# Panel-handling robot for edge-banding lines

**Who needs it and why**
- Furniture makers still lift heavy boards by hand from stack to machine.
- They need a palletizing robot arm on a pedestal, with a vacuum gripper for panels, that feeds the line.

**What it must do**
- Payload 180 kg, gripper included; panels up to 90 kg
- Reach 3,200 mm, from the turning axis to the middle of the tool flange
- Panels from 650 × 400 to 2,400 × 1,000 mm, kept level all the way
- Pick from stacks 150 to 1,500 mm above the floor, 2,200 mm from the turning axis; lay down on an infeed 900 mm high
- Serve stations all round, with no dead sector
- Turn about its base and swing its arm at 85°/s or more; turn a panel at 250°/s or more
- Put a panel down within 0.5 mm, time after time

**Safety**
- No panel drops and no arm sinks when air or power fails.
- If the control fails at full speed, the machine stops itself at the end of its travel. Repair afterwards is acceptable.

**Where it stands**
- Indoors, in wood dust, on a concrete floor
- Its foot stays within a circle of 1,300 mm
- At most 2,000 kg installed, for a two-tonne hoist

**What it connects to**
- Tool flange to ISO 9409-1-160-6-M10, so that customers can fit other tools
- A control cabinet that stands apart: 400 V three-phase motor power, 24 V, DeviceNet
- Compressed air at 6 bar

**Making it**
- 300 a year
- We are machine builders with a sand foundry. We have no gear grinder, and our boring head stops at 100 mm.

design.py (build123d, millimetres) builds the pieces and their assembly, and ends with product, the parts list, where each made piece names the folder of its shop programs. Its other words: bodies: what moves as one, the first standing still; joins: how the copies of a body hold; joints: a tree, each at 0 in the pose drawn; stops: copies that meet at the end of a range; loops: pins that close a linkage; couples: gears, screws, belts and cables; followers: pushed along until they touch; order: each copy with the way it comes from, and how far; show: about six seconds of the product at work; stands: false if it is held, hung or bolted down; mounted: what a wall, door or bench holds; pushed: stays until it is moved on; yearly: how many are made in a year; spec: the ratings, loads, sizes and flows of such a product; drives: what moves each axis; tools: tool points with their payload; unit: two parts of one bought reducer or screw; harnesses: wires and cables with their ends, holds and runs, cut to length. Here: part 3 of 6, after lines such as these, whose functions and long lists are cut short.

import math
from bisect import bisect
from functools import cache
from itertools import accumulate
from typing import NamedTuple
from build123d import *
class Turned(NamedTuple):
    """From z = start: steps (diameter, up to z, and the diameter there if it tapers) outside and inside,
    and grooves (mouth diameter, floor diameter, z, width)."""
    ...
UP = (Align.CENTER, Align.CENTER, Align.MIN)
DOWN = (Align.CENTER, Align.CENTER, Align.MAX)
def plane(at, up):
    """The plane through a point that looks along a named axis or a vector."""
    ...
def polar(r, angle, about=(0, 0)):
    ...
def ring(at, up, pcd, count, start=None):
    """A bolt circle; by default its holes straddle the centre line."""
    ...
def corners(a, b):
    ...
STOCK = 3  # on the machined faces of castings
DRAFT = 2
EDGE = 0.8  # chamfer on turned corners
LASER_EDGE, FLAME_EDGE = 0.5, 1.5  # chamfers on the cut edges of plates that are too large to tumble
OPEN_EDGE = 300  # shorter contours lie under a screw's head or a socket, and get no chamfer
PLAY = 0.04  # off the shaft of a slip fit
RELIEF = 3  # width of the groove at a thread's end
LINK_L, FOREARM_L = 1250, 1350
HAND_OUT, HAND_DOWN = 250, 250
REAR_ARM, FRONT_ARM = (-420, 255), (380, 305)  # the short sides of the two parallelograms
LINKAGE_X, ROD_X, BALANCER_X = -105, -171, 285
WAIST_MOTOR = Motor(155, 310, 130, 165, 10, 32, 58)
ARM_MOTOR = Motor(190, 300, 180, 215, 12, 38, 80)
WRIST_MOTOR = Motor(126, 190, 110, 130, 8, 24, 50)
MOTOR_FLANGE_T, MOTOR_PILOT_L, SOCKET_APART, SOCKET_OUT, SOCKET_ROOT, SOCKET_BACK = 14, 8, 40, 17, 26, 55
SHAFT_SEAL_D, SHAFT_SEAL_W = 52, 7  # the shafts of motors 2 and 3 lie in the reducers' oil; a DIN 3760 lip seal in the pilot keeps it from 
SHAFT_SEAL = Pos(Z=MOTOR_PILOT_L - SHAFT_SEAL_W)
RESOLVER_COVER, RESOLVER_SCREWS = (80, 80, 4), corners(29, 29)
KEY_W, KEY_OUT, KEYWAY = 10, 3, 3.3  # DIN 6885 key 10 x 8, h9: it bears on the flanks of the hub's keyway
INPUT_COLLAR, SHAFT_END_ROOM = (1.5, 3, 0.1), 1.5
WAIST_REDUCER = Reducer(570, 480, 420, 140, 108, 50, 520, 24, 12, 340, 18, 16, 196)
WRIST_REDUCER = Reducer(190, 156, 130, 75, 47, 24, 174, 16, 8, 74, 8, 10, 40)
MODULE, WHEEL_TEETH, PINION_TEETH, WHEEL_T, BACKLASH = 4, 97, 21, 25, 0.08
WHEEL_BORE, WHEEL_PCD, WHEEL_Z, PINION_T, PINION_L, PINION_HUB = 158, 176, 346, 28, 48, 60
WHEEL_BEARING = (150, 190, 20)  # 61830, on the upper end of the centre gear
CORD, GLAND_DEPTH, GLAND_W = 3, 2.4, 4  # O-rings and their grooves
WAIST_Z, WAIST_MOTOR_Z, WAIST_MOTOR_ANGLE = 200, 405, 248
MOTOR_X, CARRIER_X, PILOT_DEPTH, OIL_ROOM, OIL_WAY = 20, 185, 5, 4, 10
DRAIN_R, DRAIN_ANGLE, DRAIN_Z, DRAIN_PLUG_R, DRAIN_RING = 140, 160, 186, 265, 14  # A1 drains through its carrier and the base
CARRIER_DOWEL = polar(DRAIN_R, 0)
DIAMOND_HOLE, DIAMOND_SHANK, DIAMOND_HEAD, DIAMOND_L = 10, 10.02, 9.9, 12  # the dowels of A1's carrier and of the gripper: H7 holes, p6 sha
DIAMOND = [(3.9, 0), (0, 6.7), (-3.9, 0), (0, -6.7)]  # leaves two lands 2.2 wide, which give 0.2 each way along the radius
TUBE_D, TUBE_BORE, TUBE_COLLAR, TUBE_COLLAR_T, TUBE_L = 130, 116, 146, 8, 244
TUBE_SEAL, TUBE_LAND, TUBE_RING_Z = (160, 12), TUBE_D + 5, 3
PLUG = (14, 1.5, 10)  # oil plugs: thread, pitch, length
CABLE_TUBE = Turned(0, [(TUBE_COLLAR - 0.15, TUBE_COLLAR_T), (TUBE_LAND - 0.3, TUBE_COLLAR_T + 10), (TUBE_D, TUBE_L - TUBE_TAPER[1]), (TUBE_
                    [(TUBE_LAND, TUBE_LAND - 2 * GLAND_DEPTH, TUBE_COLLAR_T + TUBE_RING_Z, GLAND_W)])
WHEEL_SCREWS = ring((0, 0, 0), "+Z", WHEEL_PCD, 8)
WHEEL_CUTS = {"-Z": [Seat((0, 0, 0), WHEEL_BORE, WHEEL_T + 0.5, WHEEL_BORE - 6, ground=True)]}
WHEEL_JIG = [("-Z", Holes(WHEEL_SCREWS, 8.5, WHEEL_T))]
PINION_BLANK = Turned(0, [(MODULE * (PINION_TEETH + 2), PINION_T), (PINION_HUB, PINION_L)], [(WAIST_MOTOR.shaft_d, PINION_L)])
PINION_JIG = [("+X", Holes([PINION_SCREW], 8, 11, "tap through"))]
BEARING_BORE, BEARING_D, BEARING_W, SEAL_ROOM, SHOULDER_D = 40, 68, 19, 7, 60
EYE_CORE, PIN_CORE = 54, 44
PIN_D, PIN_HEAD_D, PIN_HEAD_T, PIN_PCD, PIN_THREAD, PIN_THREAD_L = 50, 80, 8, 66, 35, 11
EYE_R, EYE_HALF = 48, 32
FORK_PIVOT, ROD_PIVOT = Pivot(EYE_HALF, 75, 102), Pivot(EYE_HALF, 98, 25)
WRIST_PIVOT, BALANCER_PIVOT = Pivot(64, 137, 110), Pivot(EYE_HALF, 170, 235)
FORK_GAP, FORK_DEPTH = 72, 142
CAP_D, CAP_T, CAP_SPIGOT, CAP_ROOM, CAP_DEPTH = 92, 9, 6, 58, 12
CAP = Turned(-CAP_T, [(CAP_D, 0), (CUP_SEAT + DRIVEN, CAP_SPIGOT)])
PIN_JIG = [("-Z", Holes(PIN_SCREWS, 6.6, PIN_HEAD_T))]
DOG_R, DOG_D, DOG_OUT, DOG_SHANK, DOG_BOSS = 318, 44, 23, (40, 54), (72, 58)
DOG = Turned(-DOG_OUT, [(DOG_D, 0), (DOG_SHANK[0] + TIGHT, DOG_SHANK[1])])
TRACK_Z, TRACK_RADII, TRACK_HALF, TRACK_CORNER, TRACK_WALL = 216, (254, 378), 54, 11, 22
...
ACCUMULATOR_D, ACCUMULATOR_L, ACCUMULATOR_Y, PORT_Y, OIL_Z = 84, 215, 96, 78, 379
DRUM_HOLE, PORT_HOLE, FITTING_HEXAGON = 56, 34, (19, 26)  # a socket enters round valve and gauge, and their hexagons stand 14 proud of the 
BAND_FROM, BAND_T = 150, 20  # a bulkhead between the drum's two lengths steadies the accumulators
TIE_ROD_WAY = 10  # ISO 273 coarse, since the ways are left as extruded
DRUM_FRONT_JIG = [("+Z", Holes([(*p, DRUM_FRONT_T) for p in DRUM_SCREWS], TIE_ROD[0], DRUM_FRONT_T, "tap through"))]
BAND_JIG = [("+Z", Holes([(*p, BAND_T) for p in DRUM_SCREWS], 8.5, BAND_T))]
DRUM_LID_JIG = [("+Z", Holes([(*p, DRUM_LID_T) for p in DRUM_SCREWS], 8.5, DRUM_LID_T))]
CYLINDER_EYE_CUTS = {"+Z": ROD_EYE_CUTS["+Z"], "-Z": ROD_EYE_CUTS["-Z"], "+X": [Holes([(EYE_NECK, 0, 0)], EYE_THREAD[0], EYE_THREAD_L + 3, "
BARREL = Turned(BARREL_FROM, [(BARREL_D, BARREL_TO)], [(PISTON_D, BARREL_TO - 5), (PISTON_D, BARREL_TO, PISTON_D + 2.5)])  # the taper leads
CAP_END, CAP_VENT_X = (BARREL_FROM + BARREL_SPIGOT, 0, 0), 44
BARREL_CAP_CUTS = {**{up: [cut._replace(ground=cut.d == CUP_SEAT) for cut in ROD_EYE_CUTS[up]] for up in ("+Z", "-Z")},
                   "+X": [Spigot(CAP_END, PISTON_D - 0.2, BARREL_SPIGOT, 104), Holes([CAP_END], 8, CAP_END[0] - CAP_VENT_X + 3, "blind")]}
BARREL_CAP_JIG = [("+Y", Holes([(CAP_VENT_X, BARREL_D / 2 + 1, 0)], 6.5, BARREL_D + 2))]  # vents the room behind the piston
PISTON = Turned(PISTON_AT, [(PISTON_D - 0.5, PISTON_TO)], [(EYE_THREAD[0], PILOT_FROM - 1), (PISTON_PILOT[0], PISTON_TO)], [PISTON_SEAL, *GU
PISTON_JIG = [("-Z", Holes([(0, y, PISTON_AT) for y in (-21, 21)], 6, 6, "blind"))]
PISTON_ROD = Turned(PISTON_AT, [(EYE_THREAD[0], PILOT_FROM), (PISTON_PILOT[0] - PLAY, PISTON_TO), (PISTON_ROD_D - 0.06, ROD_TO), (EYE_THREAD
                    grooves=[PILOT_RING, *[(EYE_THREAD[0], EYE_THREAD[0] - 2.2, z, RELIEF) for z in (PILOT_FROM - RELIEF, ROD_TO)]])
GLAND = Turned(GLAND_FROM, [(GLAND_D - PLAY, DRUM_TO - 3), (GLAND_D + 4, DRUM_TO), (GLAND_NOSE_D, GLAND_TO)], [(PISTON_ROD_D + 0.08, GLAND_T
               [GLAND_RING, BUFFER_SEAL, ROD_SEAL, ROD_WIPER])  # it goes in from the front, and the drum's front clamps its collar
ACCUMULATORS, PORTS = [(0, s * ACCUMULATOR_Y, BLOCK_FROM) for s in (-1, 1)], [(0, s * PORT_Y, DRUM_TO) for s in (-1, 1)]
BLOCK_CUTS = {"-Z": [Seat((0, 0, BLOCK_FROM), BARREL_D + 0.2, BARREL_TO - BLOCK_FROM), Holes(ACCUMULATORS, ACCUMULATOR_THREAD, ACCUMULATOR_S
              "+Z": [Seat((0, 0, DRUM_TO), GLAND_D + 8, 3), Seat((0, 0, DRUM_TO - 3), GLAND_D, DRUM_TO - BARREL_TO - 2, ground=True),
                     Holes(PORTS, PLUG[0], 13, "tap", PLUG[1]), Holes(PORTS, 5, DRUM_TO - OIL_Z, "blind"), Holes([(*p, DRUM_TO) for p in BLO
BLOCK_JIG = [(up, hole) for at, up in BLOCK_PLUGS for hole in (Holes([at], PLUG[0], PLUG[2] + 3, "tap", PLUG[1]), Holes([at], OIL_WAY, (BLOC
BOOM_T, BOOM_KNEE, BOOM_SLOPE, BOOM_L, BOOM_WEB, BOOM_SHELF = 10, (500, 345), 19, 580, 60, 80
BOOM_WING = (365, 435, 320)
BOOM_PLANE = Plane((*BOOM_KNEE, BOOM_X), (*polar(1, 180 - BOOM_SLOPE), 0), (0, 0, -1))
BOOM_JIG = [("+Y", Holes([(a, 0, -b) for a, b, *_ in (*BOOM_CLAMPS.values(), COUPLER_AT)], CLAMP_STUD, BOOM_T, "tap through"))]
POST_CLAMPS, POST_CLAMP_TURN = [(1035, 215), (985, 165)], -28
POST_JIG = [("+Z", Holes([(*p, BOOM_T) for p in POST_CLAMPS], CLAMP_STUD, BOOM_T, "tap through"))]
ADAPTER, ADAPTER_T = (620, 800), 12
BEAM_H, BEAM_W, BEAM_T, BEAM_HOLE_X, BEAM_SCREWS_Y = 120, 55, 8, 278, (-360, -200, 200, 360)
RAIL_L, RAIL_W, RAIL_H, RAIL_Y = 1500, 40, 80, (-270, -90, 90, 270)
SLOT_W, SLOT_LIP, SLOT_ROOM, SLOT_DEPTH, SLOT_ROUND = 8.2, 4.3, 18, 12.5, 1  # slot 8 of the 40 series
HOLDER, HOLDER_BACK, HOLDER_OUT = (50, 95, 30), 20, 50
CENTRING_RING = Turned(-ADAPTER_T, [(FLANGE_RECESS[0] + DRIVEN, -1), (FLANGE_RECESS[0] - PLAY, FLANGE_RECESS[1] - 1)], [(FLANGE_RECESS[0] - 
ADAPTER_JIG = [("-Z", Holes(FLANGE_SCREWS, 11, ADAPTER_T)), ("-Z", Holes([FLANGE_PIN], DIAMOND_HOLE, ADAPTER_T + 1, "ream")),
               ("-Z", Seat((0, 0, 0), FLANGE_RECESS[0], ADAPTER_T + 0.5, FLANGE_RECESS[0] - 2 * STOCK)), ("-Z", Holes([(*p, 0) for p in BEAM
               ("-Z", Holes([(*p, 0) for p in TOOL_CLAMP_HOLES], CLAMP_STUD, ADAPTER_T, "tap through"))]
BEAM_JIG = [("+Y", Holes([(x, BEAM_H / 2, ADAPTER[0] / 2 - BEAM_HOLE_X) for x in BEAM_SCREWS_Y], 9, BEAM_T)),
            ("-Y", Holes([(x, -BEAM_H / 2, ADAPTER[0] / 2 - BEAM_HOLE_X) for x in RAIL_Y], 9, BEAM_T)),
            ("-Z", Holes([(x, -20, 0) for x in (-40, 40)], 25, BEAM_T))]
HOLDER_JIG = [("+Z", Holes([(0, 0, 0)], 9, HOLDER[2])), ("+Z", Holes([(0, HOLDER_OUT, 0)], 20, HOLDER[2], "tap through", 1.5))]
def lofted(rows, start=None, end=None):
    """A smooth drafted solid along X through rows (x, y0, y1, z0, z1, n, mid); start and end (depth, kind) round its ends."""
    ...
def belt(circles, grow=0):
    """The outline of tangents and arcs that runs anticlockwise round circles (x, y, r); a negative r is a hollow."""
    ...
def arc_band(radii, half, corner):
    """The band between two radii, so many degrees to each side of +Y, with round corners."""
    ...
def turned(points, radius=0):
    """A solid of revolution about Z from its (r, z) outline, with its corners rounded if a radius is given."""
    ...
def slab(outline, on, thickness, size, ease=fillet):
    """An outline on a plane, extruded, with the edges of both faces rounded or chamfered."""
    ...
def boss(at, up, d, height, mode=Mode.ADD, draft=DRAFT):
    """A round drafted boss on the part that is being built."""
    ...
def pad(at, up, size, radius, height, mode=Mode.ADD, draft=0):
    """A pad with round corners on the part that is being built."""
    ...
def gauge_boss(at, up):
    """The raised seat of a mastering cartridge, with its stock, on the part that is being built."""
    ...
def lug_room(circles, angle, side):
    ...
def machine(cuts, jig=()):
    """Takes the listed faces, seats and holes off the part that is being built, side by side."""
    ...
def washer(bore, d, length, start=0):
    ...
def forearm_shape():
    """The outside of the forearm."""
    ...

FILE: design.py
@cache
def forearm_room():
    """The motor's well, the hollow of the forearm and its two cable ports."""
    w = FOREARM_WALL
    rows = [(x, y0 + w, y1 - w, z0 + side, z1 - side, n, 1) for (x, y0, y1, z0, z1, n, _), side in zip(FOREARM_ROWS, FOREARM_SIDES)]
    with BuildPart() as part:
        add(lofted(rows))
        boss((0, 0, MOTOR_X - 12), "+Z", 2 * HUB_R + 10, 100, Mode.SUBTRACT, 0)
        for x, points in ((BOOM_X, BOOM_SCREWS), (GUIDE_X, POST_SCREWS)):
            for at in points:
                boss((*at, x), "-Z", 36, 34, Mode.SUBTRACT, 8)
        add(turned([(0, -175), (WELL_D / 2 - 4, -175), (WELL_D / 2, -135), (WELL_D / 2, -70), (HUB_R - 16, -45), (HUB_R - 16, MOTOR_X + 22), (142, MOTOR_X + 22), (124, MOTOR_X - STOCK),
                    (86, MOTOR_X - STOCK), (86, 58), (135, 58), (135, 100), (131, 140), (0, 140)]).rotate(Axis.Z, 180))
        extrude(Plane.XY.offset(MOTOR_X) * lug_room(ELBOW_ROOT_ROOM, *ELBOW_LUGS[1]), 28, dir=(0, 0, 1))
        for at in FOREARM_PORTS:
            boss((*at, GUIDE_X - PORT_DEPTH + 1), "+Z", PORT_D + 26, 25, Mode.SUBTRACT, -55)
            boss((*at, 30), "+Z", PORT_CORE, 80)
    return part.part


def make_forearm():
    with BuildPart() as part:
        add(forearm_shape())
        add(forearm_room(), mode=Mode.SUBTRACT)
        boss((FOREARM_L, 0, -WRIST_PIVOT.half), "+Z", EYE_CORE, 2 * WRIST_PIVOT.half, Mode.SUBTRACT, 0)
        machine(FOREARM_CUTS, gauge_seats(ELBOW_GAUGE) + FOREARM_VENT_JIG + FOREARM_JIG)
    return part.part


@cache
def crank_casting():
    with BuildPart() as part:
        for way, high in ((-1, CHEEK_OUT), (1, CHEEK_IN)):
            extrude(belt(CRANK_OUTLINE, 1), high, dir=(0, 0, way), taper=DRAFT)
        fillet(part.edges().group_by(Axis.Z)[0] + part.edges().group_by(Axis.Z)[-1], 9)
        for at in (FRONT_ARM, REAR_ARM):
            for up in ("+Z", "-Z"):
                boss((*at, 0), up, 2 * EYE_R - 2, EYE_HALF + STOCK)
        extrude(Plane.XY.offset(-CHEEK_OUT) * belt(CRANK_DIMPLE, 5), 20, dir=(0, 0, 1), taper=15, mode=Mode.SUBTRACT)
        boss((0, 0, 0), "+Z", 2 * CRANK_R - 2, EYE_HALF + STOCK)
        for pocket in CRANK_POCKETS:
            extrude(Plane.XY.offset(1) * belt(pocket), 40, dir=(0, 0, 1), taper=-5, mode=Mode.SUBTRACT)
        for up in ("+Z", "-Z"):
            boss((0, 0, 0), up, 312, 40, Mode.SUBTRACT, -DRAFT)
    return part.part


def make_crank():
    with BuildPart() as part:
        add(crank_casting())
        machine(CRANK_CUTS, CRANK_PILOT_JIG)
    return part.part


@cache
def rear_link_shape():
    """A bowed I-beam between two bosses."""
    with BuildPart() as part:
        add(lofted([(x, bow - deep, bow + deep, -wide, wide + REAR_LINK_OFFSET, 6, 0) for x, bow, deep, wide in REAR_LINK_BOW]))
        for x in (0, LINK_L):
            boss((x, 0, 0), "-Z", 2 * EYE_R + 2, FORK_PIVOT.head + STOCK)
            boss((x, 0, 0), "+Z", 2 * EYE_R + 2, FORK_PIVOT.head + REAR_LINK_OFFSET)
        for s in (-1, 1):
            low, high = sorted((s * REAR_LINK_WEB / 2, s * 130))
            add(lofted([(x, bow - deep + REAR_LINK_FLANGE, bow + deep - REAR_LINK_FLANGE, low, high, 6, s * 100)
                        for x, bow, deep, _ in [(150, 70, 34, 0), *REAR_LINK_BOW[2:-2], (LINK_L - 150, 70, 34, 0)]], (20, "dome"), (20, "dome")), mode=Mode.SUBTRACT)
    return part.part


@cache
def rear_link_casting():
    with BuildPart() as part:
        add(rear_link_shape())
        for x in (0, LINK_L):
            pad((x, -70, 9), "+Y", (2 * FORK_DEPTH, FORK_GAP + 18), 30, 190, Mode.SUBTRACT)
            boss((x, 0, FORK_GAP / 2), "+Z", 2 * EYE_R - 8, 22, draft=0)
        pad((LINK_L - THROAT_L, THROAT_Y / 2, (CHEEK_IN - CHEEK_OUT) / 2), "+X", (THROAT_Y, CHEEK_IN + CHEEK_OUT + 12), 10, THROAT_L - FORK_DEPTH + 30, Mode.SUBTRACT)
    return part.part


def make_rear_link():
    with BuildPart() as part:
        add(rear_link_casting())
        machine(REAR_LINK_CUTS, REAR_LINK_PILOT_JIG)
    return part.part


@cache
def wrist_casting():
    axis = plane((HAND_OUT, 0, 0), "+Y")
    with BuildSketch() as horn:
        add(belt(HORN))
        add(belt(HORN_WINDOW), mode=Mode.SUBTRACT)
    with BuildPart() as part:
        add(slab(horn.sketch, Plane.XY.offset(LINKAGE_X - CHEEK_OUT), CHEEK_OUT + CHEEK_IN, 12))
        add(slab(belt(WRIST_CHEEK), Plane.XY.offset(WRIST_CHEEK_Z[0]), WRIST_CHEEK_Z[1] - WRIST_CHEEK_Z[0], 10))
        boss((*FRONT_ARM, LINKAGE_X - EYE_HALF - STOCK), "+Z", 2 * EYE_R - 6, 2 * (EYE_HALF + STOCK), draft=0)
        boss((0, 0, LINKAGE_X + CHEEK_OUT), "-Z", 2 * EYE_R - 6, CHEEK_OUT + EYE_HALF + STOCK, draft=0)
        # Deck between the cheeks, reducer housing and motor pad
        add(slab(belt([(0, 0, WRIST_R + 2), (-125, 100, 25), (-75, -78, 25)]), axis.offset(WRIST_DECK_Y - 28), 28, 8))
        boss((HAND_OUT + WRIST_GAUGE_R, WRIST_DECK_Y, 0), "-Y", GAUGE_SEAT_D, WRIST_DECK_Y - WRIST_FACE_Y + STOCK, draft=0)
        gauge_boss(*WRIST_GAUGE)
        add(axis * turned([(0, WRIST_FACE_Y - STOCK), (WRIST_R, WRIST_FACE_Y - STOCK), (WRIST_R, -140), (0, -140)]))
        pad((HAND_OUT, -125, 0), "+Y", (126, 126), 40, WRIST_MOTOR_Y + STOCK + 125)
        add(axis * turned([(0, -190), (74, -190), (74, WRIST_FACE_Y + 32), (51, WRIST_FACE_Y + 32), (51, -100), (0, -100)]), mode=Mode.SUBTRACT)
    return part.part


def make_wrist():
    with BuildPart() as part:
        add(wrist_casting())
        machine(WRIST_CUTS, gauge_seats(WRIST_GAUGE) + WRIST_PILOT_JIG + WRIST_JIG)
    return part.part


@cache
def connector_box_shape():
    """The outside of the connector box, parted at half its height."""
    with BuildPart() as part:
        for up in ("+Y", "-Y"):
            pad((0, 0, BOX_L / 2), up, (BOX_W + 2 * STOCK, BOX_L + 2 * STOCK), 6, BOX_H / 2, draft=1.1)
        fillet(part.edges().group_by(Axis.Y)[0] + part.edges().group_by(Axis.Y)[-1], 3)
    return part.part


@cache
def connector_box_casting():
    floor = BOX_FLANGE + STOCK
    with BuildPart() as part:
        add(connector_box_shape())
        pad((0, 0, floor), "+Z", (BOX_OPENING[0], BOX_H - 2 * BOX_WALL), 16, BOX_L - BOX_RIM - floor, Mode.SUBTRACT)
        pad((0, 0, BOX_L - BOX_RIM), "+Z", BOX_OPENING, 8, BOX_RIM + STOCK, Mode.SUBTRACT)
        pad((-BOX_W / 2 - STOCK, 0, LID_Z), "+X", LID_WINDOW, 12, BOX_W + 2 * STOCK, Mode.SUBTRACT)
        pad((*ENTRY_AT, -STOCK), "+Z", ENTRY_CUTOUT, 6, floor + STOCK, Mode.SUBTRACT)
    return part.part


def make_connector_box():
    with BuildPart() as part:
        add(connector_box_casting())
        machine(BOX_CUTS)
    return part.part


# ---------------------------------------------------------------- plate and sheet

def pierce(points, d):
    """Round holes in the sketch that is being drawn."""
    with Locations(*[p[:2] for p in points]):
        Circle(d / 2, mode=Mode.SUBTRACT)


def plate(blank, thickness, jig=(), edge=0):
    with BuildPart() as part:
        extrude(blank, thickness, dir=(0, 0, 1))
        if edge:
            chamfer([e for f in part.faces().filter_by(Plane.XY) for w in f.wires() if w.length > OPEN_EDGE for e in w.edges()], edge)
        machine({}, jig)
    return part.part


def ring_blank(d, bore, holes=(), hole_d=0):
    with BuildSketch() as blank:
        Circle(d / 2)
        Circle(bore / 2, mode=Mode.SUBTRACT)
        if holes:
            pierce(holes, hole_d)
    return blank.sketch


def make_floor_disc():
    return plate(ring_blank(DISC_D, DISC_BORE), PLATE_T, DISC_JIG, LASER_EDGE)


def make_top_ring():
    return plate(ring_blank(TOP_D, TOP_BORE), TOP_T, TOP_JIG, FLAME_EDGE)


def make_pedestal_shell():
    return washer(SHELL_D - 2 * SHELL_T, SHELL_D, SHELL_H)


def guard_half():
    with BuildPart() as part:
        with BuildSketch(Plane.XZ.rotated((0, 0, GUARD_GAP - 90))):
            with Locations((GUARD_R, 0)):
                Rectangle(GUARD_T, GUARD_H, align=Align.MIN)
        revolve(axis=Axis.Z, revolution_arc=180 - 2 * GUARD_GAP)
        Cylinder(GUARD_R + 10, GUARD_NOTCH[1], GUARD_NOTCH[0], rotation=(0, 0, -90), align=(None, None, Align.MIN), mode=Mode.SUBTRACT)
        for a in GUARD_ANGLES:
            boss((*polar(GUARD_R - 2, a), GUARD_SCREW_Z), (*polar(1, a), 0), GUARD_HOLE, 6, Mode.SUBTRACT, 0)
    return part.part


def make_right_guard():
    return guard_half()


def make_left_guard():
    with BuildPart() as part:
        add(guard_half())
        mirror(about=Plane.YZ, mode=Mode.REPLACE)
    return part.part


def keeper_blank(k):
    return arc_band(KEEPER_RADII[k], KEEPER_HALF, 5)


def make_inner_keeper():
    return plate(keeper_blank(0), KEEPER_T, KEEPER_JIGS[0])


def make_outer_keeper():
    return plate(keeper_blank(1), KEEPER_T, KEEPER_JIGS[1])


def gasket_blank():
    with BuildSketch() as blank:
        RectangleRounded(BOX_W - 16, BOX_H - 8, 14)
        RectangleRounded(*BOX_MOUTH, 15, mode=Mode.SUBTRACT)
        pierce(BOX_SCREWS, 9)
    return blank.sketch


def make_box_gasket():
    return plate(gasket_blank(), GASKET_FREE)

def lid_blank(size, screws, window=None):
    """A lid of the connector box or, with a window, its gasket."""
    with BuildSketch() as blank:
        RectangleRounded(*size, 6)
        pierce(screws, 6.6)
        if window:
            RectangleRounded(*window, 12, mode=Mode.SUBTRACT)
    return blank.sketch


def make_panel_gasket():
    return plate(lid_blank(PANEL_SIZE, PANEL_SCREWS, BOX_OPENING), SPONGE_FREE)


def make_lid_gasket():
    return plate(lid_blank(LID_SIZE, LID_SCREWS, LID_WINDOW), SPONGE_FREE)


def box_lid_blank():
    with BuildSketch() as blank:
        add(lid_blank(LID_SIZE, LID_SCREWS))
        pierce([LID_VENT], 20.4)
    return blank.sketch


def make_box_lid():
    return plate(box_lid_blank(), PANEL_T)


def panel_blank():
    with BuildSketch() as blank:
        RectangleRounded(*PANEL_SIZE, 6)
        pierce(PANEL_SCREWS + [EARTH_AT], 6.6)
        pierce([DATA_SOCKET, BUS_SOCKET, AIR_SOCKET], 20.4)
        with Locations(BOARD_AT):
            pierce(BOARD_HOLES, 3.4)
        with Locations(MOTOR_SOCKET):
            RectangleRounded(MOTOR_CUTOUT[0] + 1, MOTOR_CUTOUT[1] + 1, 2, mode=Mode.SUBTRACT)
            pierce(MOTOR_SOCKET_SCREWS, 4.5)
    return blank.sketch


def make_connector_panel():
    return plate(panel_blank(), PANEL_T, edge=LASER_EDGE)


def cover_sides():
    """Each side of the cover's flat face: the angle at which it lies, its distance from the middle, and its length."""
    w, h = (size - 2 * (COVER_BEND + COVER_T) for size in COVER_SIZE)
    return [(angle, out / 2, length - 2) for angle, out, length in ((0, w, h), (90, h, w), (180, w, h), (270, h, w))]


def cover_face():
    with BuildSketch() as blank:
        with Locations((0, -COVER_DROP)):
            Rectangle(*[2 * out for _, out, _ in cover_sides()[:2]])
        pierce(COVER_SCREWS, 7)
    return blank.sketch


def make_column_cover():
    """A pan on four spacers; its folded sides end just short of the column."""
    bend = COVER_BEND + COVER_T
    with BuildPart() as part:
        extrude(Plane.XY.offset(COVER_DEEP) * cover_face(), COVER_T, dir=(0, 0, -1))
        for angle, out, length in cover_sides():
            with BuildSketch(Plane((*polar(out, angle, (0, -COVER_DROP)), COVER_DEEP - bend), polar(1, angle), polar(1, angle - 90))):
                Circle(bend)
                Circle(COVER_BEND, mode=Mode.SUBTRACT)
                Rectangle(bend, bend, align=Align.MIN, mode=Mode.INTERSECT)
                with Locations((bend, 0)):
                    Rectangle(COVER_T, COVER_DEEP - bend - COVER_GAP, align=Align.MAX)
            extrude(amount=length / 2, both=True)
    return part.part


def retainer_blank():
    return ring_blank(RETAINER_D, WELL_D, RETAINER_SCREWS, 6.6)


def make_crank_retainer():
    return plate(retainer_blank(), RETAINER_T, edge=LASER_EDGE)


def clamp_ring_blank():
    return ring_blank(CRANK_RING_D, CRANK_LIP_D + 2, CRANK_RING_SCREWS, 6.6)


def make_crank_clamp_ring():
    return plate(clamp_ring_blank(), RETAINER_T, edge=LASER_EDGE)


def drum_outline(inset=0):
    """A square with a dome above and below, which make room for the accumulators."""
    with BuildSketch() as outline:
        RectangleRounded(DRUM_W - 2 * inset, DRUM_W - 2 * inset, DRUM_CORNER - inset)
        SlotOverall(DRUM_H - 2 * inset, DRUM_DOME - 2 * inset, rotation=90)
        fillet(outline.vertices().filter_by(lambda v: 10 < abs(v.X) < DRUM_W / 2 - DRUM_CORNER - 1), 14 + inset)
    return outline.sketch


def drum_section():
    with BuildSketch() as profile:
        add(drum_outline())
        add(drum_outline(DRUM_WALL), mode=Mode.SUBTRACT)
        for x, y in DRUM_SCREWS:
            with Locations(Location((x, y), math.degrees(math.atan2(y, x)))):
                Circle(11)
                Rectangle(DRUM_CORNER - 3, 8, align=(Align.MIN, Align.CENTER))
        pierce(DRUM_SCREWS, TIE_ROD_WAY)
    return profile.sketch


def make_drum():
    with BuildPart() as part:
        extrude(Plane.XY.offset(DRUM_FROM) * drum_section(), BAND_FROM - DRUM_FROM, dir=(0, 0, 1))
        Cylinder(DRUM_HOLE / 2, DRUM_W + 2, rotation=(0, 90, 0), mode=Mode.SUBTRACT)
    return part.part


def make_drum_sleeve():
    with BuildPart() as part:
        extrude(Plane.XY.offset(DRUM_TO) * drum_section(), DRUM_TO - BAND_FROM - BAND_T, dir=(0, 0, -1))
    return part.part


def drum_band_blank():
    with BuildSketch() as blank:
        add(drum_outline(-2))
        SlotCenterToCenter(2 * ACCUMULATOR_Y, ACCUMULATOR_D + 1, rotation=90, mode=Mode.SUBTRACT)
    return blank.sketch


def make_drum_band():
    return plate(drum_band_blank(), BAND_T, BAND_JIG, LASER_EDGE)


def drum_lid_blank():
    with BuildSketch() as blank:
        add(drum_outline(-2))
    return blank.sketch


def make_drum_lid():
    return plate(drum_lid_blank(), DRUM_LID_T, DRUM_LID_JIG, LASER_EDGE)


def drum_front_blank():
    with BuildSketch() as blank:
        add(drum_outline())
        pierce(BLOCK_SCREWS, 11)
        pierce([(0, 0)], GLAND_NOSE_D + 1.5)
        pierce(PORTS, PORT_HOLE)
    return blank.sketch


def make_drum_front():
    return plate(drum_front_blank(), DRUM_FRONT_T, DRUM_FRONT_JIG, LASER_EDGE)


def boom_web():
    """The upright part of the hose boom: X runs along its shelf, whose top is Y = 0."""
    feet = [tuple(BOOM_PLANE.to_local_coords(Vector(*p)))[:2] for p in BOOM_SCREWS]
    with BuildSketch() as blank:
        add(belt([(*feet[1], 24), (*feet[0], 24), (95, -BOOM_WEB, 24), (25, -BOOM_WEB, 24)]))
        with Locations((0, -3 * BOOM_T)):
            Rectangle(BOOM_L, BOOM_WEB - 3 * BOOM_T, align=(Align.MIN, Align.MAX))
        pierce(feet, 13)
    return blank.sketch


def boom_shelf():
    """The shelf of the hose boom: Y runs across it from the outside of the web."""
    with BuildSketch() as blank:
        Polygon((0, 3 * BOOM_T), (BOOM_L, 3 * BOOM_T), (BOOM_L, BOOM_SHELF), (BOOM_WING[1], BOOM_SHELF), (BOOM_WING[1], BOOM_WING[2]),
                (BOOM_WING[0], BOOM_WING[2]), (BOOM_WING[0] - 60, BOOM_SHELF), (0, BOOM_SHELF), align=None)
        fillet(blank.vertices().filter_by(lambda v: v.Y > 50), 8)
    return blank.sketch


def make_hose_boom():
    with BuildPart() as part:
        extrude(boom_web(), BOOM_T, dir=(0, 0, -1))
        extrude(plane((0, 0, 0), "+Y") * boom_shelf(), BOOM_T, dir=(0, -1, 0))
        with BuildSketch(Plane.YZ):
            with Locations((-3 * BOOM_T, -3 * BOOM_T)):
                Circle(3 * BOOM_T)
                Circle(2 * BOOM_T, mode=Mode.SUBTRACT)
                Rectangle(3 * BOOM_T, 3 * BOOM_T, align=Align.MIN, mode=Mode.INTERSECT)
        extrude(amount=BOOM_L)
        machine({}, BOOM_JIG)
    return part.part


def post_blank():
    with BuildSketch() as blank:
        add(belt([(*POST_SCREWS[0], 22), (*POST_SCREWS[1], 22), (1150, 125, -100), (*POST_CLAMPS[0], 28), (*POST_CLAMPS[1], 28)]))
        pierce(POST_SCREWS, 13)
    return blank.sketch


def make_hose_post():
    return plate(post_blank(), BOOM_T, POST_JIG)


def bracket_leg():
    """The leg of the hose bracket that lies on the wrist's cheek, up to the bend."""
    top, side = BRACKET_CLAMP[1] - 3 * BRACKET_T, BRACKET_W / 2
    (x, y), low = BRACKET_SCREWS[0], BRACKET_SCREWS[1][1] - 18
    with BuildSketch() as blank:
        Polygon((HAND_OUT + side, top), (HAND_OUT - side, top), (x - 18, y + 16), (x - 18, low), (HAND_OUT + side, low), align=None)
        fillet(blank.vertices().filter_by(lambda v: v.Y < top - 1), 10)
        pierce(BRACKET_SCREWS, 11)
    return blank.sketch


def bracket_shelf():
    """Its shelf: Y runs outward from the end of the bend."""
    with BuildSketch() as blank:
        with Locations((HAND_OUT, 0)):
            Rectangle(BRACKET_W, BRACKET_CLAMP[2] + 22 - WRIST_CHEEK_Z[1] - 3 * BRACKET_T, align=(Align.CENTER, Align.MIN))
        fillet(blank.vertices().group_by(Axis.Y)[-1], 22)
    return blank.sketch


def make_hose_bracket():
    bend = 3 * BRACKET_T
    y, z = BRACKET_CLAMP[1] - bend, WRIST_CHEEK_Z[1] + bend
    with BuildPart() as part:
        extrude(Plane.XY.offset(WRIST_CHEEK_Z[1]) * bracket_leg(), BRACKET_T, dir=(0, 0, 1))
        extrude(plane((0, BRACKET_CLAMP[1], z), "-Y") * bracket_shelf(), BRACKET_T, dir=(0, -1, 0))
        with BuildSketch(Plane.YZ.offset(HAND_OUT)):
            with Locations((y, z)):
                Circle(bend)
                Circle(bend - BRACKET_T, mode=Mode.SUBTRACT)
                Rectangle(bend, bend, align=(Align.MIN, Align.MAX), mode=Mode.INTERSECT)
        extrude(amount=BRACKET_W / 2, both=True)
        machine({}, BRACKET_JIG)
    return part.part


def adapter_blank():
    with BuildSketch() as blank:
        RectangleRounded(*ADAPTER, 15)
        with Locations(*corners(125, 255)):
            RectangleRounded(200, 210, 30, mode=Mode.SUBTRACT)
        with Locations((165, 0), (-165, 0)):
            RectangleRounded(100, 150, 25, mode=Mode.SUBTRACT)
        Circle(FLANGE_RECESS[0] / 2 - STOCK, mode=Mode.SUBTRACT)
    return blank.sketch


def make_adapter_plate():
    return plate(adapter_blank(), ADAPTER_T, ADAPTER_JIG, LASER_EDGE)


# ---------------------------------------------------------------- sawn sections

def make_rod_tube():
    with BuildPart() as part:
        add(washer(ROD_D - 2 * ROD_WALL, ROD_D, FOREARM_L - 2 * ROD_NECK))
        machine({}, ROD_TUBE_JIG)
    return part.part


def make_gripper_beam():
    with BuildPart() as part:
        with BuildSketch(Plane.YZ):
            Rectangle(BEAM_H, BEAM_W, align=(Align.CENTER, Align.MIN))
            with Locations((0, BEAM_T)):
                Rectangle(BEAM_H - 2 * BEAM_T, BEAM_W, align=(Align.CENTER, Align.MIN), mode=Mode.SUBTRACT)
        extrude(amount=ADAPTER[1] / 2, both=True)
        machine({}, BEAM_JIG)
    return part.part


def rail_section():
    with BuildSketch() as profile:
        RectangleRounded(RAIL_W, RAIL_H, 3)
        mouths = [((0, s * RAIL_H / 2), 90 + 90 * s) for s in (-1, 1)] + [((x, y), math.copysign(90, x)) for x, y in corners(RAIL_W / 2, 14)]
        with Locations(*[Location(at, turn) for at, turn in mouths]):
            Rectangle(SLOT_W, 2 * SLOT_LIP + 2, mode=Mode.SUBTRACT)
            with Locations((0, (SLOT_LIP + SLOT_DEPTH) / 2)):
                RectangleRounded(SLOT_ROOM, SLOT_DEPTH - SLOT_LIP, 1, mode=Mode.SUBTRACT)
        lips = profile.edges().filter_by(lambda e: math.isclose(e.length, SLOT_LIP, abs_tol=0.01))
        fillet(lips.vertices(), SLOT_ROUND)
        with Locations((0, 13), (0, -13)):
            RectangleRounded(8, 21, 3, mode=Mode.SUBTRACT)
    return profile.sketch


def make_gripper_rail():
    with BuildPart() as part:
        extrude(Plane.YZ * rail_section(), RAIL_L / 2, both=True)
    return part.part


def make_cup_holder():
    with BuildPart() as part:
        with Locations((0, HOLDER[1] / 2 - HOLDER_BACK, 0)):
            Box(*HOLDER, align=DOWN)
        machine({}, HOLDER_JIG)
    return part.part


# ---------------------------------------------------------------- milled pieces

def cylinder_eye_outline():
    return belt([(0, 0, EYE_R - 2), (EYE_NECK - 4, -23, 4), (EYE_NECK - 4, 23, 4)])


def rod_eye_outline():
    with BuildSketch() as outline:
        Circle(EYE_R - 2)
        Rectangle(ROD_NECK + ROD_SPIGOT_L, ROD_D + 2, align=(Align.MIN, Align.CENTER))
        fillet(outline.vertices().filter_by(lambda v: 10 < v.X < ROD_NECK), 40)
    return outline.sketch


def make_rod_eye():
    with BuildPart() as part:
        extrude(rod_eye_outline(), EYE_HALF, both=True)
        machine(ROD_EYE_CUTS, ROD_EYE_JIG)
    return part.part


def make_cylinder_eye():
    with BuildPart() as part:
        extrude(cylinder_eye_outline(), EYE_HALF, both=True)
        machine(CYLINDER_EYE_CUTS)
    return part.part


def barrel_cap_outline():
    return belt([(0, 0, EYE_R - 2), (CAP_END[0] - 4, -34, 4), (CAP_END[0] - 4, 34, 4)])


def make_barrel_cap():
    """The rear eye of the counterbalance; a jig holds it square to the block while it is welded into the barrel."""
    with BuildPart() as part:
        extrude(barrel_cap_outline(), EYE_HALF, both=True)
        machine(BARREL_CAP_CUTS, BARREL_CAP_JIG)
    return part.part


def make_cylinder_block():
    with BuildPart() as part:
        pad((0, 0, BLOCK_FROM), "+Z", BLOCK_SIZE, BLOCK_CORNER, DRUM_TO - BLOCK_FROM)
        machine(BLOCK_CUTS, BLOCK_JIG)
    return part.part


def sole_outline():
    return arc_band((GROOVE.radii[0] + TRAIL_PLAY, GROOVE.radii[1] - TRAIL_PLAY), TRAIL_SOLE, TRACK_CORNER)


def nose_outline():
    return arc_band((DOG_R - TRAIL_W / 2, DOG_R + TRAIL_W / 2), TRAIL_NOSE, 2)


def make_trailing_stop():
    """A nose that the dog under the column takes along, on a greased sole that the two keepers hold down in its groove."""
    floor = Plane.XY.offset(TRACK_Z - GROOVE.depth)
    with BuildPart() as part:
        extrude(floor * sole_outline(), GROOVE.depth - TRAIL_PLAY, dir=(0, 0, 1))
        extrude(floor * nose_outline(), TRAIL_TOP - floor.origin.Z, dir=(0, 0, 1))
    return part.part


def spur(teeth):
    """The outline of an involute gear of 20 degrees, with a tooth on +X."""
    r = MODULE * teeth / 2
    base, root, tip = r * math.cos(math.radians(20)), r - 1.26 * MODULE, r + MODULE
    roll = lambda radius: math.tan(a := math.acos(min(base / radius, 1))) - a
    half = lambda radius: math.degrees((math.pi * MODULE / 2 - BACKLASH) / (2 * r) + roll(r) - roll(radius))
    nose, deep, foot = 0.38 * MODULE, 0.88 * MODULE, []
    for a in map(math.radians, (0, 25, 45, 60, 70)):  # the root's curve, as the hob's rounded tip leaves it
        x, y = deep * math.tan(a) + nose * math.sin(a), r - deep - nose * math.cos(a)
        foot.append((math.hypot(x, y), 180 / teeth - math.degrees(math.atan2(x, y) - (deep * math.tan(a) - 0.064 * MODULE - BACKLASH / 2) / r)))
    flank = [(x := foot[-1][0] + (tip - foot[-1][0]) * (k / 5) ** 1.5, half(x)) for k in range(6)]
    tooth = [*[Edge.make_spline([Vector(polar(x, s * a)) for x, a in curve]) for s in (-1, 1) for curve in (foot[:-1] + flank[:1], flank)],
             Edge.make_three_point_arc(*[polar(tip, s * half(tip)) for s in (-1, 0, 1)]),
             Edge.make_three_point_arc(*[polar(root, a) for a in (foot[0][1], 180 / teeth, 360 / teeth - foot[0][1])])]
    return Face(Wire([e.rotate(Axis.Z, 360 * k / teeth) for k in range(teeth) for e in tooth]))


def make_waist_wheel():
    with BuildPart() as part:
        extrude(spur(WHEEL_TEETH), WHEEL_T, dir=(0, 0, 1))
        machine(WHEEL_CUTS, WHEEL_JIG)
    return part.part


def make_waist_pinion():
    with BuildPart() as part:
        add(lathed(PINION_BLANK))
        extrude(spur(PINION_TEETH), PINION_L, dir=(0, 0, 1), mode=Mode.INTERSECT)
        Box(WAIST_MOTOR.shaft_d / 2 + KEYWAY, KEY_W, PINION_L, align=(Align.MIN, Align.CENTER, Align.MIN), mode=Mode.SUBTRACT)
        machine({}, PINION_JIG)
    return part.part


# ---------------------------------------------------------------- turned pieces

def stepped(start, steps, bore=False):
    """The (r, z) line of a shaft or bore from steps (diameter, up to z), with its corners chamfered."""
    out, s = [], -1 if bore else 1
    for k, (d, end, *taper) in enumerate(steps):
        r, last, c = d / 2, (taper or [d])[0] / 2, EDGE
        proud = [not 0 <= j < len(steps) or s * (d - steps[j][0]) > 2 * c for j in (k - 1, k + 1)]
        out += [(r - s * c, start), (r, start + c)] if proud[0] else [(r, start)] * (not taper)
        out += [(last, end - c), (last - s * c, end)] if proud[1] else [(last, end)]
        start = end
    return out


def lathed(shape, jig=()):
    """A turned piece from its steps and grooves."""
    outside = stepped(shape.start, shape.outside)
    inside = stepped(shape.start, shape.inside, True) if shape.inside else [(0, shape.start), (0, outside[-1][1])]
    with BuildPart() as part:
        add(turned(outside + inside[::-1]))
        for d, floor, start, width in shape.grooves:
            add(washer(*sorted((floor, d + math.copysign(1, d - floor))), width, start), mode=Mode.SUBTRACT)
        machine({}, jig)
    return part.part


def pin_shape(pivot):
    """Head, shank, bearing seat and thread; Z runs from under the head to the tip."""
    seat, tail = pivot.head - pivot.half + SEAL_ROOM, pivot.head + pivot.tail
    return Turned(-PIN_HEAD_T, [(PIN_HEAD_D, 0), (PIN_D - PLAY, seat), (BEARING_BORE, tail - 4), (PIN_THREAD, tail + PIN_THREAD_L)],
                  grooves=[(PIN_THREAD, PIN_THREAD - 2.4, tail - 4, RELIEF)])


def sleeve_shape(pivot):
    length = pivot.tail - pivot.half + SEAL_ROOM
    return Turned(0, [(PIN_D - PLAY, length)], [(BEARING_BORE + PLAY, length)])


def make_fork_pin():
    return lathed(pin_shape(FORK_PIVOT), PIN_JIG)


def make_rod_pin():
    return lathed(pin_shape(ROD_PIVOT), PIN_JIG)


def make_wrist_pin():
    return lathed(pin_shape(WRIST_PIVOT), PIN_JIG)


def make_balancer_pin():
    return lathed(pin_shape(BALANCER_PIVOT), PIN_JIG)


def make_fork_sleeve():
    return lathed(sleeve_shape(FORK_PIVOT))


def make_wrist_sleeve():
    return lathed(sleeve_shape(WRIST_PIVOT))


def make_balancer_sleeve():
    return lathed(sleeve_shape(BALANCER_PIVOT))


def make_rod_cap():
    with BuildPart() as part:
        add(lathed(CAP))
        boss((0, 0, CAP_SPIGOT), "-Z", CAP_ROOM, CAP_DEPTH, Mode.SUBTRACT, 0)
    return part.part


def make_cable_tube():
    return lathed(CABLE_TUBE)


def make_stop_dog():
    return lathed(DOG)


def make_crush_tube():
    with BuildPart() as part:
        add(lathed(CRUSH_TUBE, CRUSH_JIG))
        boss((0, 0, CRUSH_FLOOR), "+Z", CRUSH_BORE, CRUSH_L, Mode.SUBTRACT, 0)
    return part.part


def make_gauge_ring():
    """It carries the mastering notch of A4, and keeps the hoses off the reducer's screws."""
    with BuildPart() as part:
        add(lathed(GAUGE_RING))
        machine(GAUGE_RING_CUTS, GAUGE_RING_JIG)
    return part.part


def make_centring_ring():
    return lathed(CENTRING_RING)


def make_tool_flange():  # ISO 9409-1-160-6-M10
    return lathed(TOOL_FLANGE, FLANGE_JIG)


def make_barrel():
    return lathed(BARREL)


def make_piston():
    return lathed(PISTON, PISTON_JIG)


def make_piston_rod():
    return lathed(PISTON_ROD)


def make_gland():
    return lathed(GLAND)


def make_resolver_board():
    with BuildSketch() as blank:
        Rectangle(*BOARD_SIZE)
        pierce(BOARD_HOLES, 3.2)
    return plate(blank.sketch, BOARD_T)


# ---------------------------------------------------------------- bought parts

def hexagon(across, start, height, mode=Mode.ADD):
    with BuildSketch(Plane.XY.offset(start)) as outline:
        RegularPolygon(across / 2, 6, major_radius=False)
    extrude(outline.sketch, height, mode=mode)


def shank(d, length):
    return [(0, -length), (d / 2 - 0.5, -length), (d / 2, 0.5 - length), (d / 2, 0)]


@cache
def cap_screw(d, length):
    head, key = {3: (5.5, 2.5), 4: (7, 3), 5: (8.5, 4), 6: (10, 5), 8: (13, 6), 10: (16, 8), 12: (18, 10), 16: (24, 14), 24: (36, 19)}[d]
    with BuildPart() as part:
        add(turned([*shank(d, length), (head / 2, 0), (head / 2, 0.9 * d), (head / 2 - 0.1 * d, d), (0, d)]))
        hexagon(key, 0.45 * d, d, Mode.SUBTRACT)
    return part.part


@cache
def button_screw(length):
    with BuildPart() as part:
        add(turned([*shank(6, length), (5.25, 0), (5.25, 0.8), (4.2, 2.3), (2.6, 3.3), (0, 3.3)]))
        hexagon(4, 1.2, 3, Mode.SUBTRACT)
    return part.part


@cache
def hex_bolt(d, length):
    across, height = {8: (13, 5.3), 10: (16, 6.4)}[d]
    with BuildPart() as part:
        add(turned([*shank(d, length), (0, 0)]))
        hexagon(across, 0, height)
    return part.part


def nut(d, across, height):
    with BuildPart() as part:
        hexagon(across, 0, height)
        Cylinder(d / 2, height, align=UP, mode=Mode.SUBTRACT)
    return part.part


def grub_screw(d, length):
    with BuildPart() as part:
        add(turned([*shank(d, length), (0, 0)]))
        hexagon(d / 2, -d / 2, d, Mode.SUBTRACT)
    return part.part


def dowel(d, length):
    return turned([(0, 0), (d / 2 - 0.5, 0), (d / 2, 1), (d / 2, length - 1), (d / 2 - 0.5, length), (0, length)])


def locating_pin(shank_d, head_d, length, diamond=None):
    """A shank that is pressed in, and a round or diamond head with a lead-in."""
    foot, head, top = shank_d / 2, head_d / 2, 2 * length
    with BuildPart() as part:
        add(turned([(0, 0), (foot - 0.5, 0), (foot, 1), (foot, length), (head, length), (head, top - 2), (head - 1, top), (0, top)]))
        if diamond:
            with BuildSketch(Plane.XY.offset(length)):
                Circle(shank_d)
                Polygon(*diamond, align=None, mode=Mode.SUBTRACT)
            extrude(amount=length, mode=Mode.SUBTRACT)
    return part.part


def make_carrier_dowel():
    """A diamond pin with its lands across the radius: it clocks the carrier, and leaves the centring to the pilot."""
    return locating_pin(DIAMOND_SHANK, DIAMOND_HEAD, DIAMOND_L, DIAMOND)


def make_foot_dowel():
    """The round pin that places the base on the pedestal."""
    return locating_pin(FOOT_PIN_SHANK, FOOT_PIN_HEADS[0], FOOT_PIN_L)


def make_foot_diamond_pin():
    """Its lands lie across the line to the round pin: it only clocks the base."""
    return locating_pin(FOOT_PIN_SHANK, FOOT_PIN_HEADS[1], FOOT_PIN_L, FOOT_DIAMOND)


def o_ring(bore, cord=CORD):
    with BuildPart() as part:
        Torus((bore + cord) / 2, cord / 2)
    return part.part


def lip_seal(bore, d, width):
    r, o = bore / 2, d / 2
    return turned([(r, 0), (o, 0), (o, width), (o - 1.5, width), (o - 1.5, 2), (r + 1.5, 2), (r + 1.5, width - 1), (r, width - 1)])


def sliding_seal(groove, lip):
    """A seal in its groove, with a sealing edge so far from the groove's start."""
    mouth, floor, start, width = groove
    edge, heel = (mouth / 2 + math.copysign(x, mouth - floor) for x in (0.1, -0.3))
    return turned([(floor / 2, start + 0.2), (heel, start + 0.2), (edge, start + lip), (heel, start + width), (floor / 2, start + width)])


def wheel_bearing_ring(outer):  # the balls are drawn with the inner ring
    bore, d, w = WHEEL_BEARING
    race = (bore + d) / 4 + (0.02 if outer else -0.02)
    rim, step = (d / 2, 3) if outer else (bore / 2, -5)
    return turned([(rim, 0), (race + step, 0), (race + step, 4), (race, 4), (race + 5, w / 2), (race, w - 4), (race + step, w - 4), (race + step, w), (rim, w)])


def make_lock_nut():
    with BuildPart() as part:
        add(washer(PIN_THREAD, 52, 8))
        with PolarLocations(26, 4):
            Box(4, 5, 8, align=UP, mode=Mode.SUBTRACT)
    return part.part


def make_bearing_cup():
    return turned([(27.5, 0), (BEARING_D / 2, 0), (BEARING_D / 2, 14.5), (31.5, 14.5)])


def make_bearing_cone():
    return turned([(BEARING_BORE / 2, 0), (27.47, 0), (31.47, 14.5), (27, 16), (27, BEARING_W), (BEARING_BORE / 2, BEARING_W)])


def crank_bearing_ring(outer):
    bore, d, w = CRANK_BEARING
    race = (bore + d) / 4 + (0.02 if outer else -0.02)
    rim, step = (d / 2, 1) if outer else (bore / 2, -1)
    return turned([(rim, 0), (race + step, 0), (race + step, 3), (race, 3), (race + 4, w / 2), (race, w - 3), (race + step, w - 3), (race + step, w), (rim, w)])


def motor_room(m):
    """Inside diameter of a motor's frame, and the depth at which its end cap begins."""
    return min(m.size - 24, m.pcd - 3 * m.screw - 8), round(0.78 * m.length)

def motor_frame(m):
    """Flange, finned frame, end cap with the resolver's cover, and the two sockets; the shaft points to +Z from the flange's face."""
    bore, back = motor_room(m)
    c, relief = m.pcd / 8 ** 0.5, m.screw + 2
    with BuildSketch() as square:
        Rectangle(m.size, m.size)
        Circle(m.pcd / 2 + m.screw, mode=Mode.INTERSECT)
    with BuildSketch() as finned:
        add(square.sketch)
        with Locations(*corners(c + 30, c + 30)):
            RectangleRounded(60 + 2 * relief, 60 + 2 * relief, relief, mode=Mode.SUBTRACT)
        with PolarLocations(m.size / 2, 4):
            with GridLocations(0, m.size / 9, 1, 5):
                Rectangle(8, m.size / 25, mode=Mode.SUBTRACT)
    with BuildPart() as part:
        extrude(square.sketch, MOTOR_FLANGE_T, dir=(0, 0, -1))
        extrude(finned.sketch, back, dir=(0, 0, -1))
        Cylinder(bore / 2 + 3, m.length, align=DOWN)
        chamfer(part.edges().sort_by(Axis.Z)[0], 10)
        if m is ARM_MOTOR:
            pad((0, 0, -m.length), "-Z", RESOLVER_COVER[:2], 12, RESOLVER_COVER[2])
            for x, y in RESOLVER_SCREWS:
                boss((x, y, -m.length - RESOLVER_COVER[2]), "+Z", 6, 14, Mode.SUBTRACT, 0)
        Cylinder(m.pilot / 2, MOTOR_PILOT_L, align=UP)
        add(washer(m.pilot - 2 * GLAND_DEPTH, m.pilot + 1, GLAND_W, 2.5), mode=Mode.SUBTRACT)
        if m is ARM_MOTOR:
            with Locations(SHAFT_SEAL):
                Cylinder(SHAFT_SEAL_D / 2, SHAFT_SEAL_W, align=UP, mode=Mode.SUBTRACT)
        for x in (-SOCKET_APART / 2, SOCKET_APART / 2):
            if m is WRIST_MOTOR:
                boss((x, bore / 2 - 14, SOCKET_ROOT - m.length), "+Y", 23, (m.size - bore) / 2 + SOCKET_OUT + 14, draft=0)
            else:
                pad((x, bore / 2 - 8, SOCKET_ROOT - m.length), "+Y", (26, 26), 4, (m.size - bore) / 2 + SOCKET_OUT + 21)
                boss((x, m.size / 2 + SOCKET_OUT, 30 - m.length), "+Z", 23, SOCKET_BACK - 30, draft=0)
        with Locations(*corners(c, c)):
            Cylinder(0.55 * m.screw, 2 * MOTOR_FLANGE_T, mode=Mode.SUBTRACT)
        seat = m.shaft_d / 2 + 15
        add(turned([(0, 6 - m.length), (26, 6 - m.length), (26, 22 - m.length), (bore / 2 - 6, 22 - m.length), (bore / 2 - 6, -back), (seat, -back), (seat, 16 - back), (bore / 2, 16 - back),
                    (bore / 2, -18), (seat, -18), (seat, -2), (m.shaft_d / 2 + 0.2, -2), (m.shaft_d / 2 + 0.2, 10), (0, 10)]), mode=Mode.SUBTRACT)
    return part.part


def motor_stator(m):
    bore, back = motor_room(m)
    return washer(round(0.6 * bore) + 2, bore, back - 50, 24 - back)


def motor_brake(m):
    bore, back = motor_room(m)
    return washer(m.shaft_d + 1, bore - 12, m.length - back - 24, 24 - m.length)


def motor_bearing(m):
    return washer(m.shaft_d + PLAY, m.shaft_d + 30, 16)


def motor_rotor(m):
    bore, back = motor_room(m)
    r, magnets = m.shaft_d / 2, round(0.6 * bore) / 2
    with BuildPart() as part:
        add(turned([(0, 8 - m.length), (9, 8 - m.length), (9, 23 - m.length), (r, 23 - m.length), (r, 16.05 - back), (r + 4, 16.05 - back), (r + 4, 34 - back), (magnets, 34 - back),
                    (magnets, -36), (r + 4, -36), (r + 4, -18.05), (r, -18.05), (r, m.shaft_l - 1), (r - 1, m.shaft_l), (0, m.shaft_l)]))
        with Locations((0, 0, 13)):
            Box(r + KEY_OUT, KEY_W - PLAY, m.shaft_l - 17, align=(Align.MIN, Align.CENTER, Align.MIN))
    return part.part


def reducer_layers(r):
    """Depths behind the carrier's face: seal, front bearing, discs, rear bearing; then the bearings' width."""
    w = round(r.length / 7)
    return 8, 18, 18 + w, r.length - 4 - w, w


def reducer_case(r):
    """The pin ring with its flange; +Z is the carrier's face, toward the link that is screwed to it."""
    _, _, discs, rear, _ = reducer_layers(r)
    bore, body = r.carrier_d / 2 + 5, r.pilot / 2
    with BuildPart() as part:
        add(turned([(bore, -r.length), (body - 1, -r.length), (body, 1 - r.length), (body, -r.seat), (r.flange_d / 2, -r.seat), (r.flange_d / 2, r.flange_t - r.seat), (body, r.flange_t - r.seat),
                    (body, -8), (bore, -8), (bore, -discs), (bore - 5, -discs), (bore - 5, -rear), (bore, -rear)]))
        add(washer(r.pilot - 2 * GLAND_DEPTH, r.pilot + 1, GLAND_W, -r.seat - 8), mode=Mode.SUBTRACT)
        with Locations(*ring((0, 0, -r.seat), "+Z", r.case_pcd, r.case_n)):
            Cylinder(r.case_screw / 2 + 0.5, r.flange_t, align=UP, mode=Mode.SUBTRACT)
    return part.part


def reducer_posts(r):
    """Radius on which the carrier's three posts and three crankshafts stand, and the posts' diameter."""
    return (r.carrier_d + r.input_d) / 4 - 2, round((r.carrier_d - r.input_d) / 4)


def reducer_oil_way(r, top, length):
    """Takes the oil's way out of the carrier or disc that is being built: the drain of A1, or flutes beside the input gear."""
    ways = [(*polar(DRAIN_R, -DRAIN_ANGLE), top)] if r is WAIST_REDUCER else ring((0, 0, top), "+Z", r.input_d - 3, 3, 30)
    with Locations(*ways):
        Cylinder(OIL_WAY / 2, length, align=DOWN, mode=Mode.SUBTRACT)


def reducer_carrier(r):
    _, front, discs, rear, w = reducer_layers(r)
    o, bore, (at, d) = r.carrier_d / 2, r.input_d / 2 + 0.05, reducer_posts(r)
    closed = [(bore, -10), (TUBE_LAND / 2, -10), (TUBE_LAND / 2, 0)] if r is WAIST_REDUCER else [(bore, -16), (0, -16), (0, 0)]
    with BuildPart() as part:
        add(turned([*closed, (o - 1, 0), (o, -1), (o, -front + PLAY), (o - 12, -front + PLAY), (o - 12, -discs), (bore, -discs)]))
        add(turned([(bore, -rear), (o - 12, -rear), (o - 12, -rear - w - PLAY), (o - 4, -rear - w - PLAY), (o - 4, -r.length), (bore, -r.length)]))
        with Locations(*ring((0, 0, -discs), "+Z", 2 * at, 3, 0)):
            Cylinder(d / 2, rear - discs, align=DOWN)
        with Locations(*ring((0, 0, 0), "+Z", r.carrier_pcd, r.carrier_n)):
            Cylinder(r.carrier_screw / 2, 2 * r.carrier_screw - 2, align=DOWN, mode=Mode.SUBTRACT)
        reducer_oil_way(r, 0 if r is WAIST_REDUCER else -16, r.length)
        if r is WAIST_REDUCER:
            boss(CARRIER_DOWEL, "-Z", DIAMOND_HOLE, DIAMOND_L + 2, Mode.SUBTRACT, 0)
        if r is WRIST_REDUCER:
            Cylinder(PLUG[0] / 2, 16, align=DOWN, mode=Mode.SUBTRACT)
    return part.part


def reducer_disc(r):  # the lobes are left off
    (_, _, discs, rear, _), (at, d) = reducer_layers(r), reducer_posts(r)
    with BuildPart() as part:
        add(washer(r.input_d + 8, r.carrier_d - 1, (rear - discs) / 2 - 2))
        for start, size in ((0, d + 5), (60, d - 6)):
            with Locations(*ring((0, 0, 0), "+Z", 2 * at, 3, start)):
                Cylinder(size / 2, r.length, mode=Mode.SUBTRACT)
        reducer_oil_way(r, r.length, r.length)
    return part.part


def reducer_crankshaft(r):
    (_, _, discs, rear, _), (_, d) = reducer_layers(r), reducer_posts(r)
    return dowel(d - 6, rear - discs)


def reducer_bearing(r):
    return washer(r.carrier_d - 24 + 2 * PLAY, r.carrier_d + 10, reducer_layers(r)[4])


def reducer_input(r, m, reach):
    """The input gear, keyed to the motor's shaft, with an oil groove across its end; Z counts from the motor's flange."""
    o, tip, floor = r.input_d / 2, reach - 16.05, m.shaft_l + SHAFT_END_ROOM
    high, wide, play = INPUT_COLLAR
    with BuildPart() as part:
        add(turned([(m.shaft_d / 2, 11), (o, 11), (o, tip - OIL_ROOM), (o - OIL_ROOM, tip), (0, tip), (0, floor), (m.shaft_d / 2, floor)]))
        add(washer(r.input_d, r.input_d + 2 * high, wide, reach - reducer_layers(r)[3] + play))
        with Locations((0, 0, tip)):
            Box(r.input_d, OIL_WAY, OIL_ROOM + 1, align=DOWN, mode=Mode.SUBTRACT)
        Box(m.shaft_d / 2 + KEYWAY, KEY_W, floor, align=(Align.MIN, Align.CENTER, Align.MIN), mode=Mode.SUBTRACT)
    return part.part


def make_waist_input():
    """The hollow centre pinion of the waist reducer; Z counts from the seat of the wheel."""
    bore, r, foot = TUBE_D / 2 + 3, WAIST_REDUCER.input_d / 2, WAIST_Z + 12 - WHEEL_Z
    collar = WAIST_Z + reducer_layers(WAIST_REDUCER)[3] - WHEEL_Z - 0.1
    seat, neck, top = WHEEL_BEARING[0] / 2, GEAR_ROOM_Z - WHEEL_Z, GEAR_ROOM_Z - WHEEL_Z + WHEEL_BEARING[2]
    with BuildPart() as part:
        add(turned([(bore, foot), (r, foot), (r, collar - 6), (r + 3, collar - 6), (r + 3, collar), (r, collar), (r, -5.9), (r + 5, -5.9), (r + 5, 0),
                    (WHEEL_BORE / 2, 0), (WHEEL_BORE / 2, neck - 0.5), (WHEEL_BORE / 2 - 0.5, neck), (seat, neck), (seat, top - 1), (seat - 1, top), (bore, top)]))
        with Locations(*WHEEL_SCREWS):
            Cylinder(4, 20, align=DOWN, mode=Mode.SUBTRACT)
    return part.part


def hose_clamp(size, apart=0):
    """A split polyamide holder on a stud, for one hose or for two so far apart; they run along X."""
    height, bore = size
    with BuildPart() as part:
        add(turned([*shank(CLAMP_STUD, 10), (14, 0), (14, height - bore / 2 + 3), (0, height - bore / 2 + 3)]))
        with Locations((0, 0, height)), GridLocations(0, apart, 1, 1 + bool(apart)):
            Cylinder(bore / 2 + 7, 30, rotation=(0, 90, 0))
            Box(22, bore + 21, 16)
            Cylinder(bore / 2, 30, rotation=(0, 90, 0), mode=Mode.SUBTRACT)
    return part.part


def branch_socket(side):
    """The floor of a socket of the Y-piece, with Z toward its mouth: that of the trunk (0), or of a leg (-1 or 1)."""
    way = polar(1, side * BRANCH_ANGLE) if side else (-1, 0)
    return plane((*(polar(BRANCH_LEG, side * BRANCH_ANGLE, (BRANCH_AT, 0)) if side else (0, 0)), LARGE_CLAMP[0]), way)
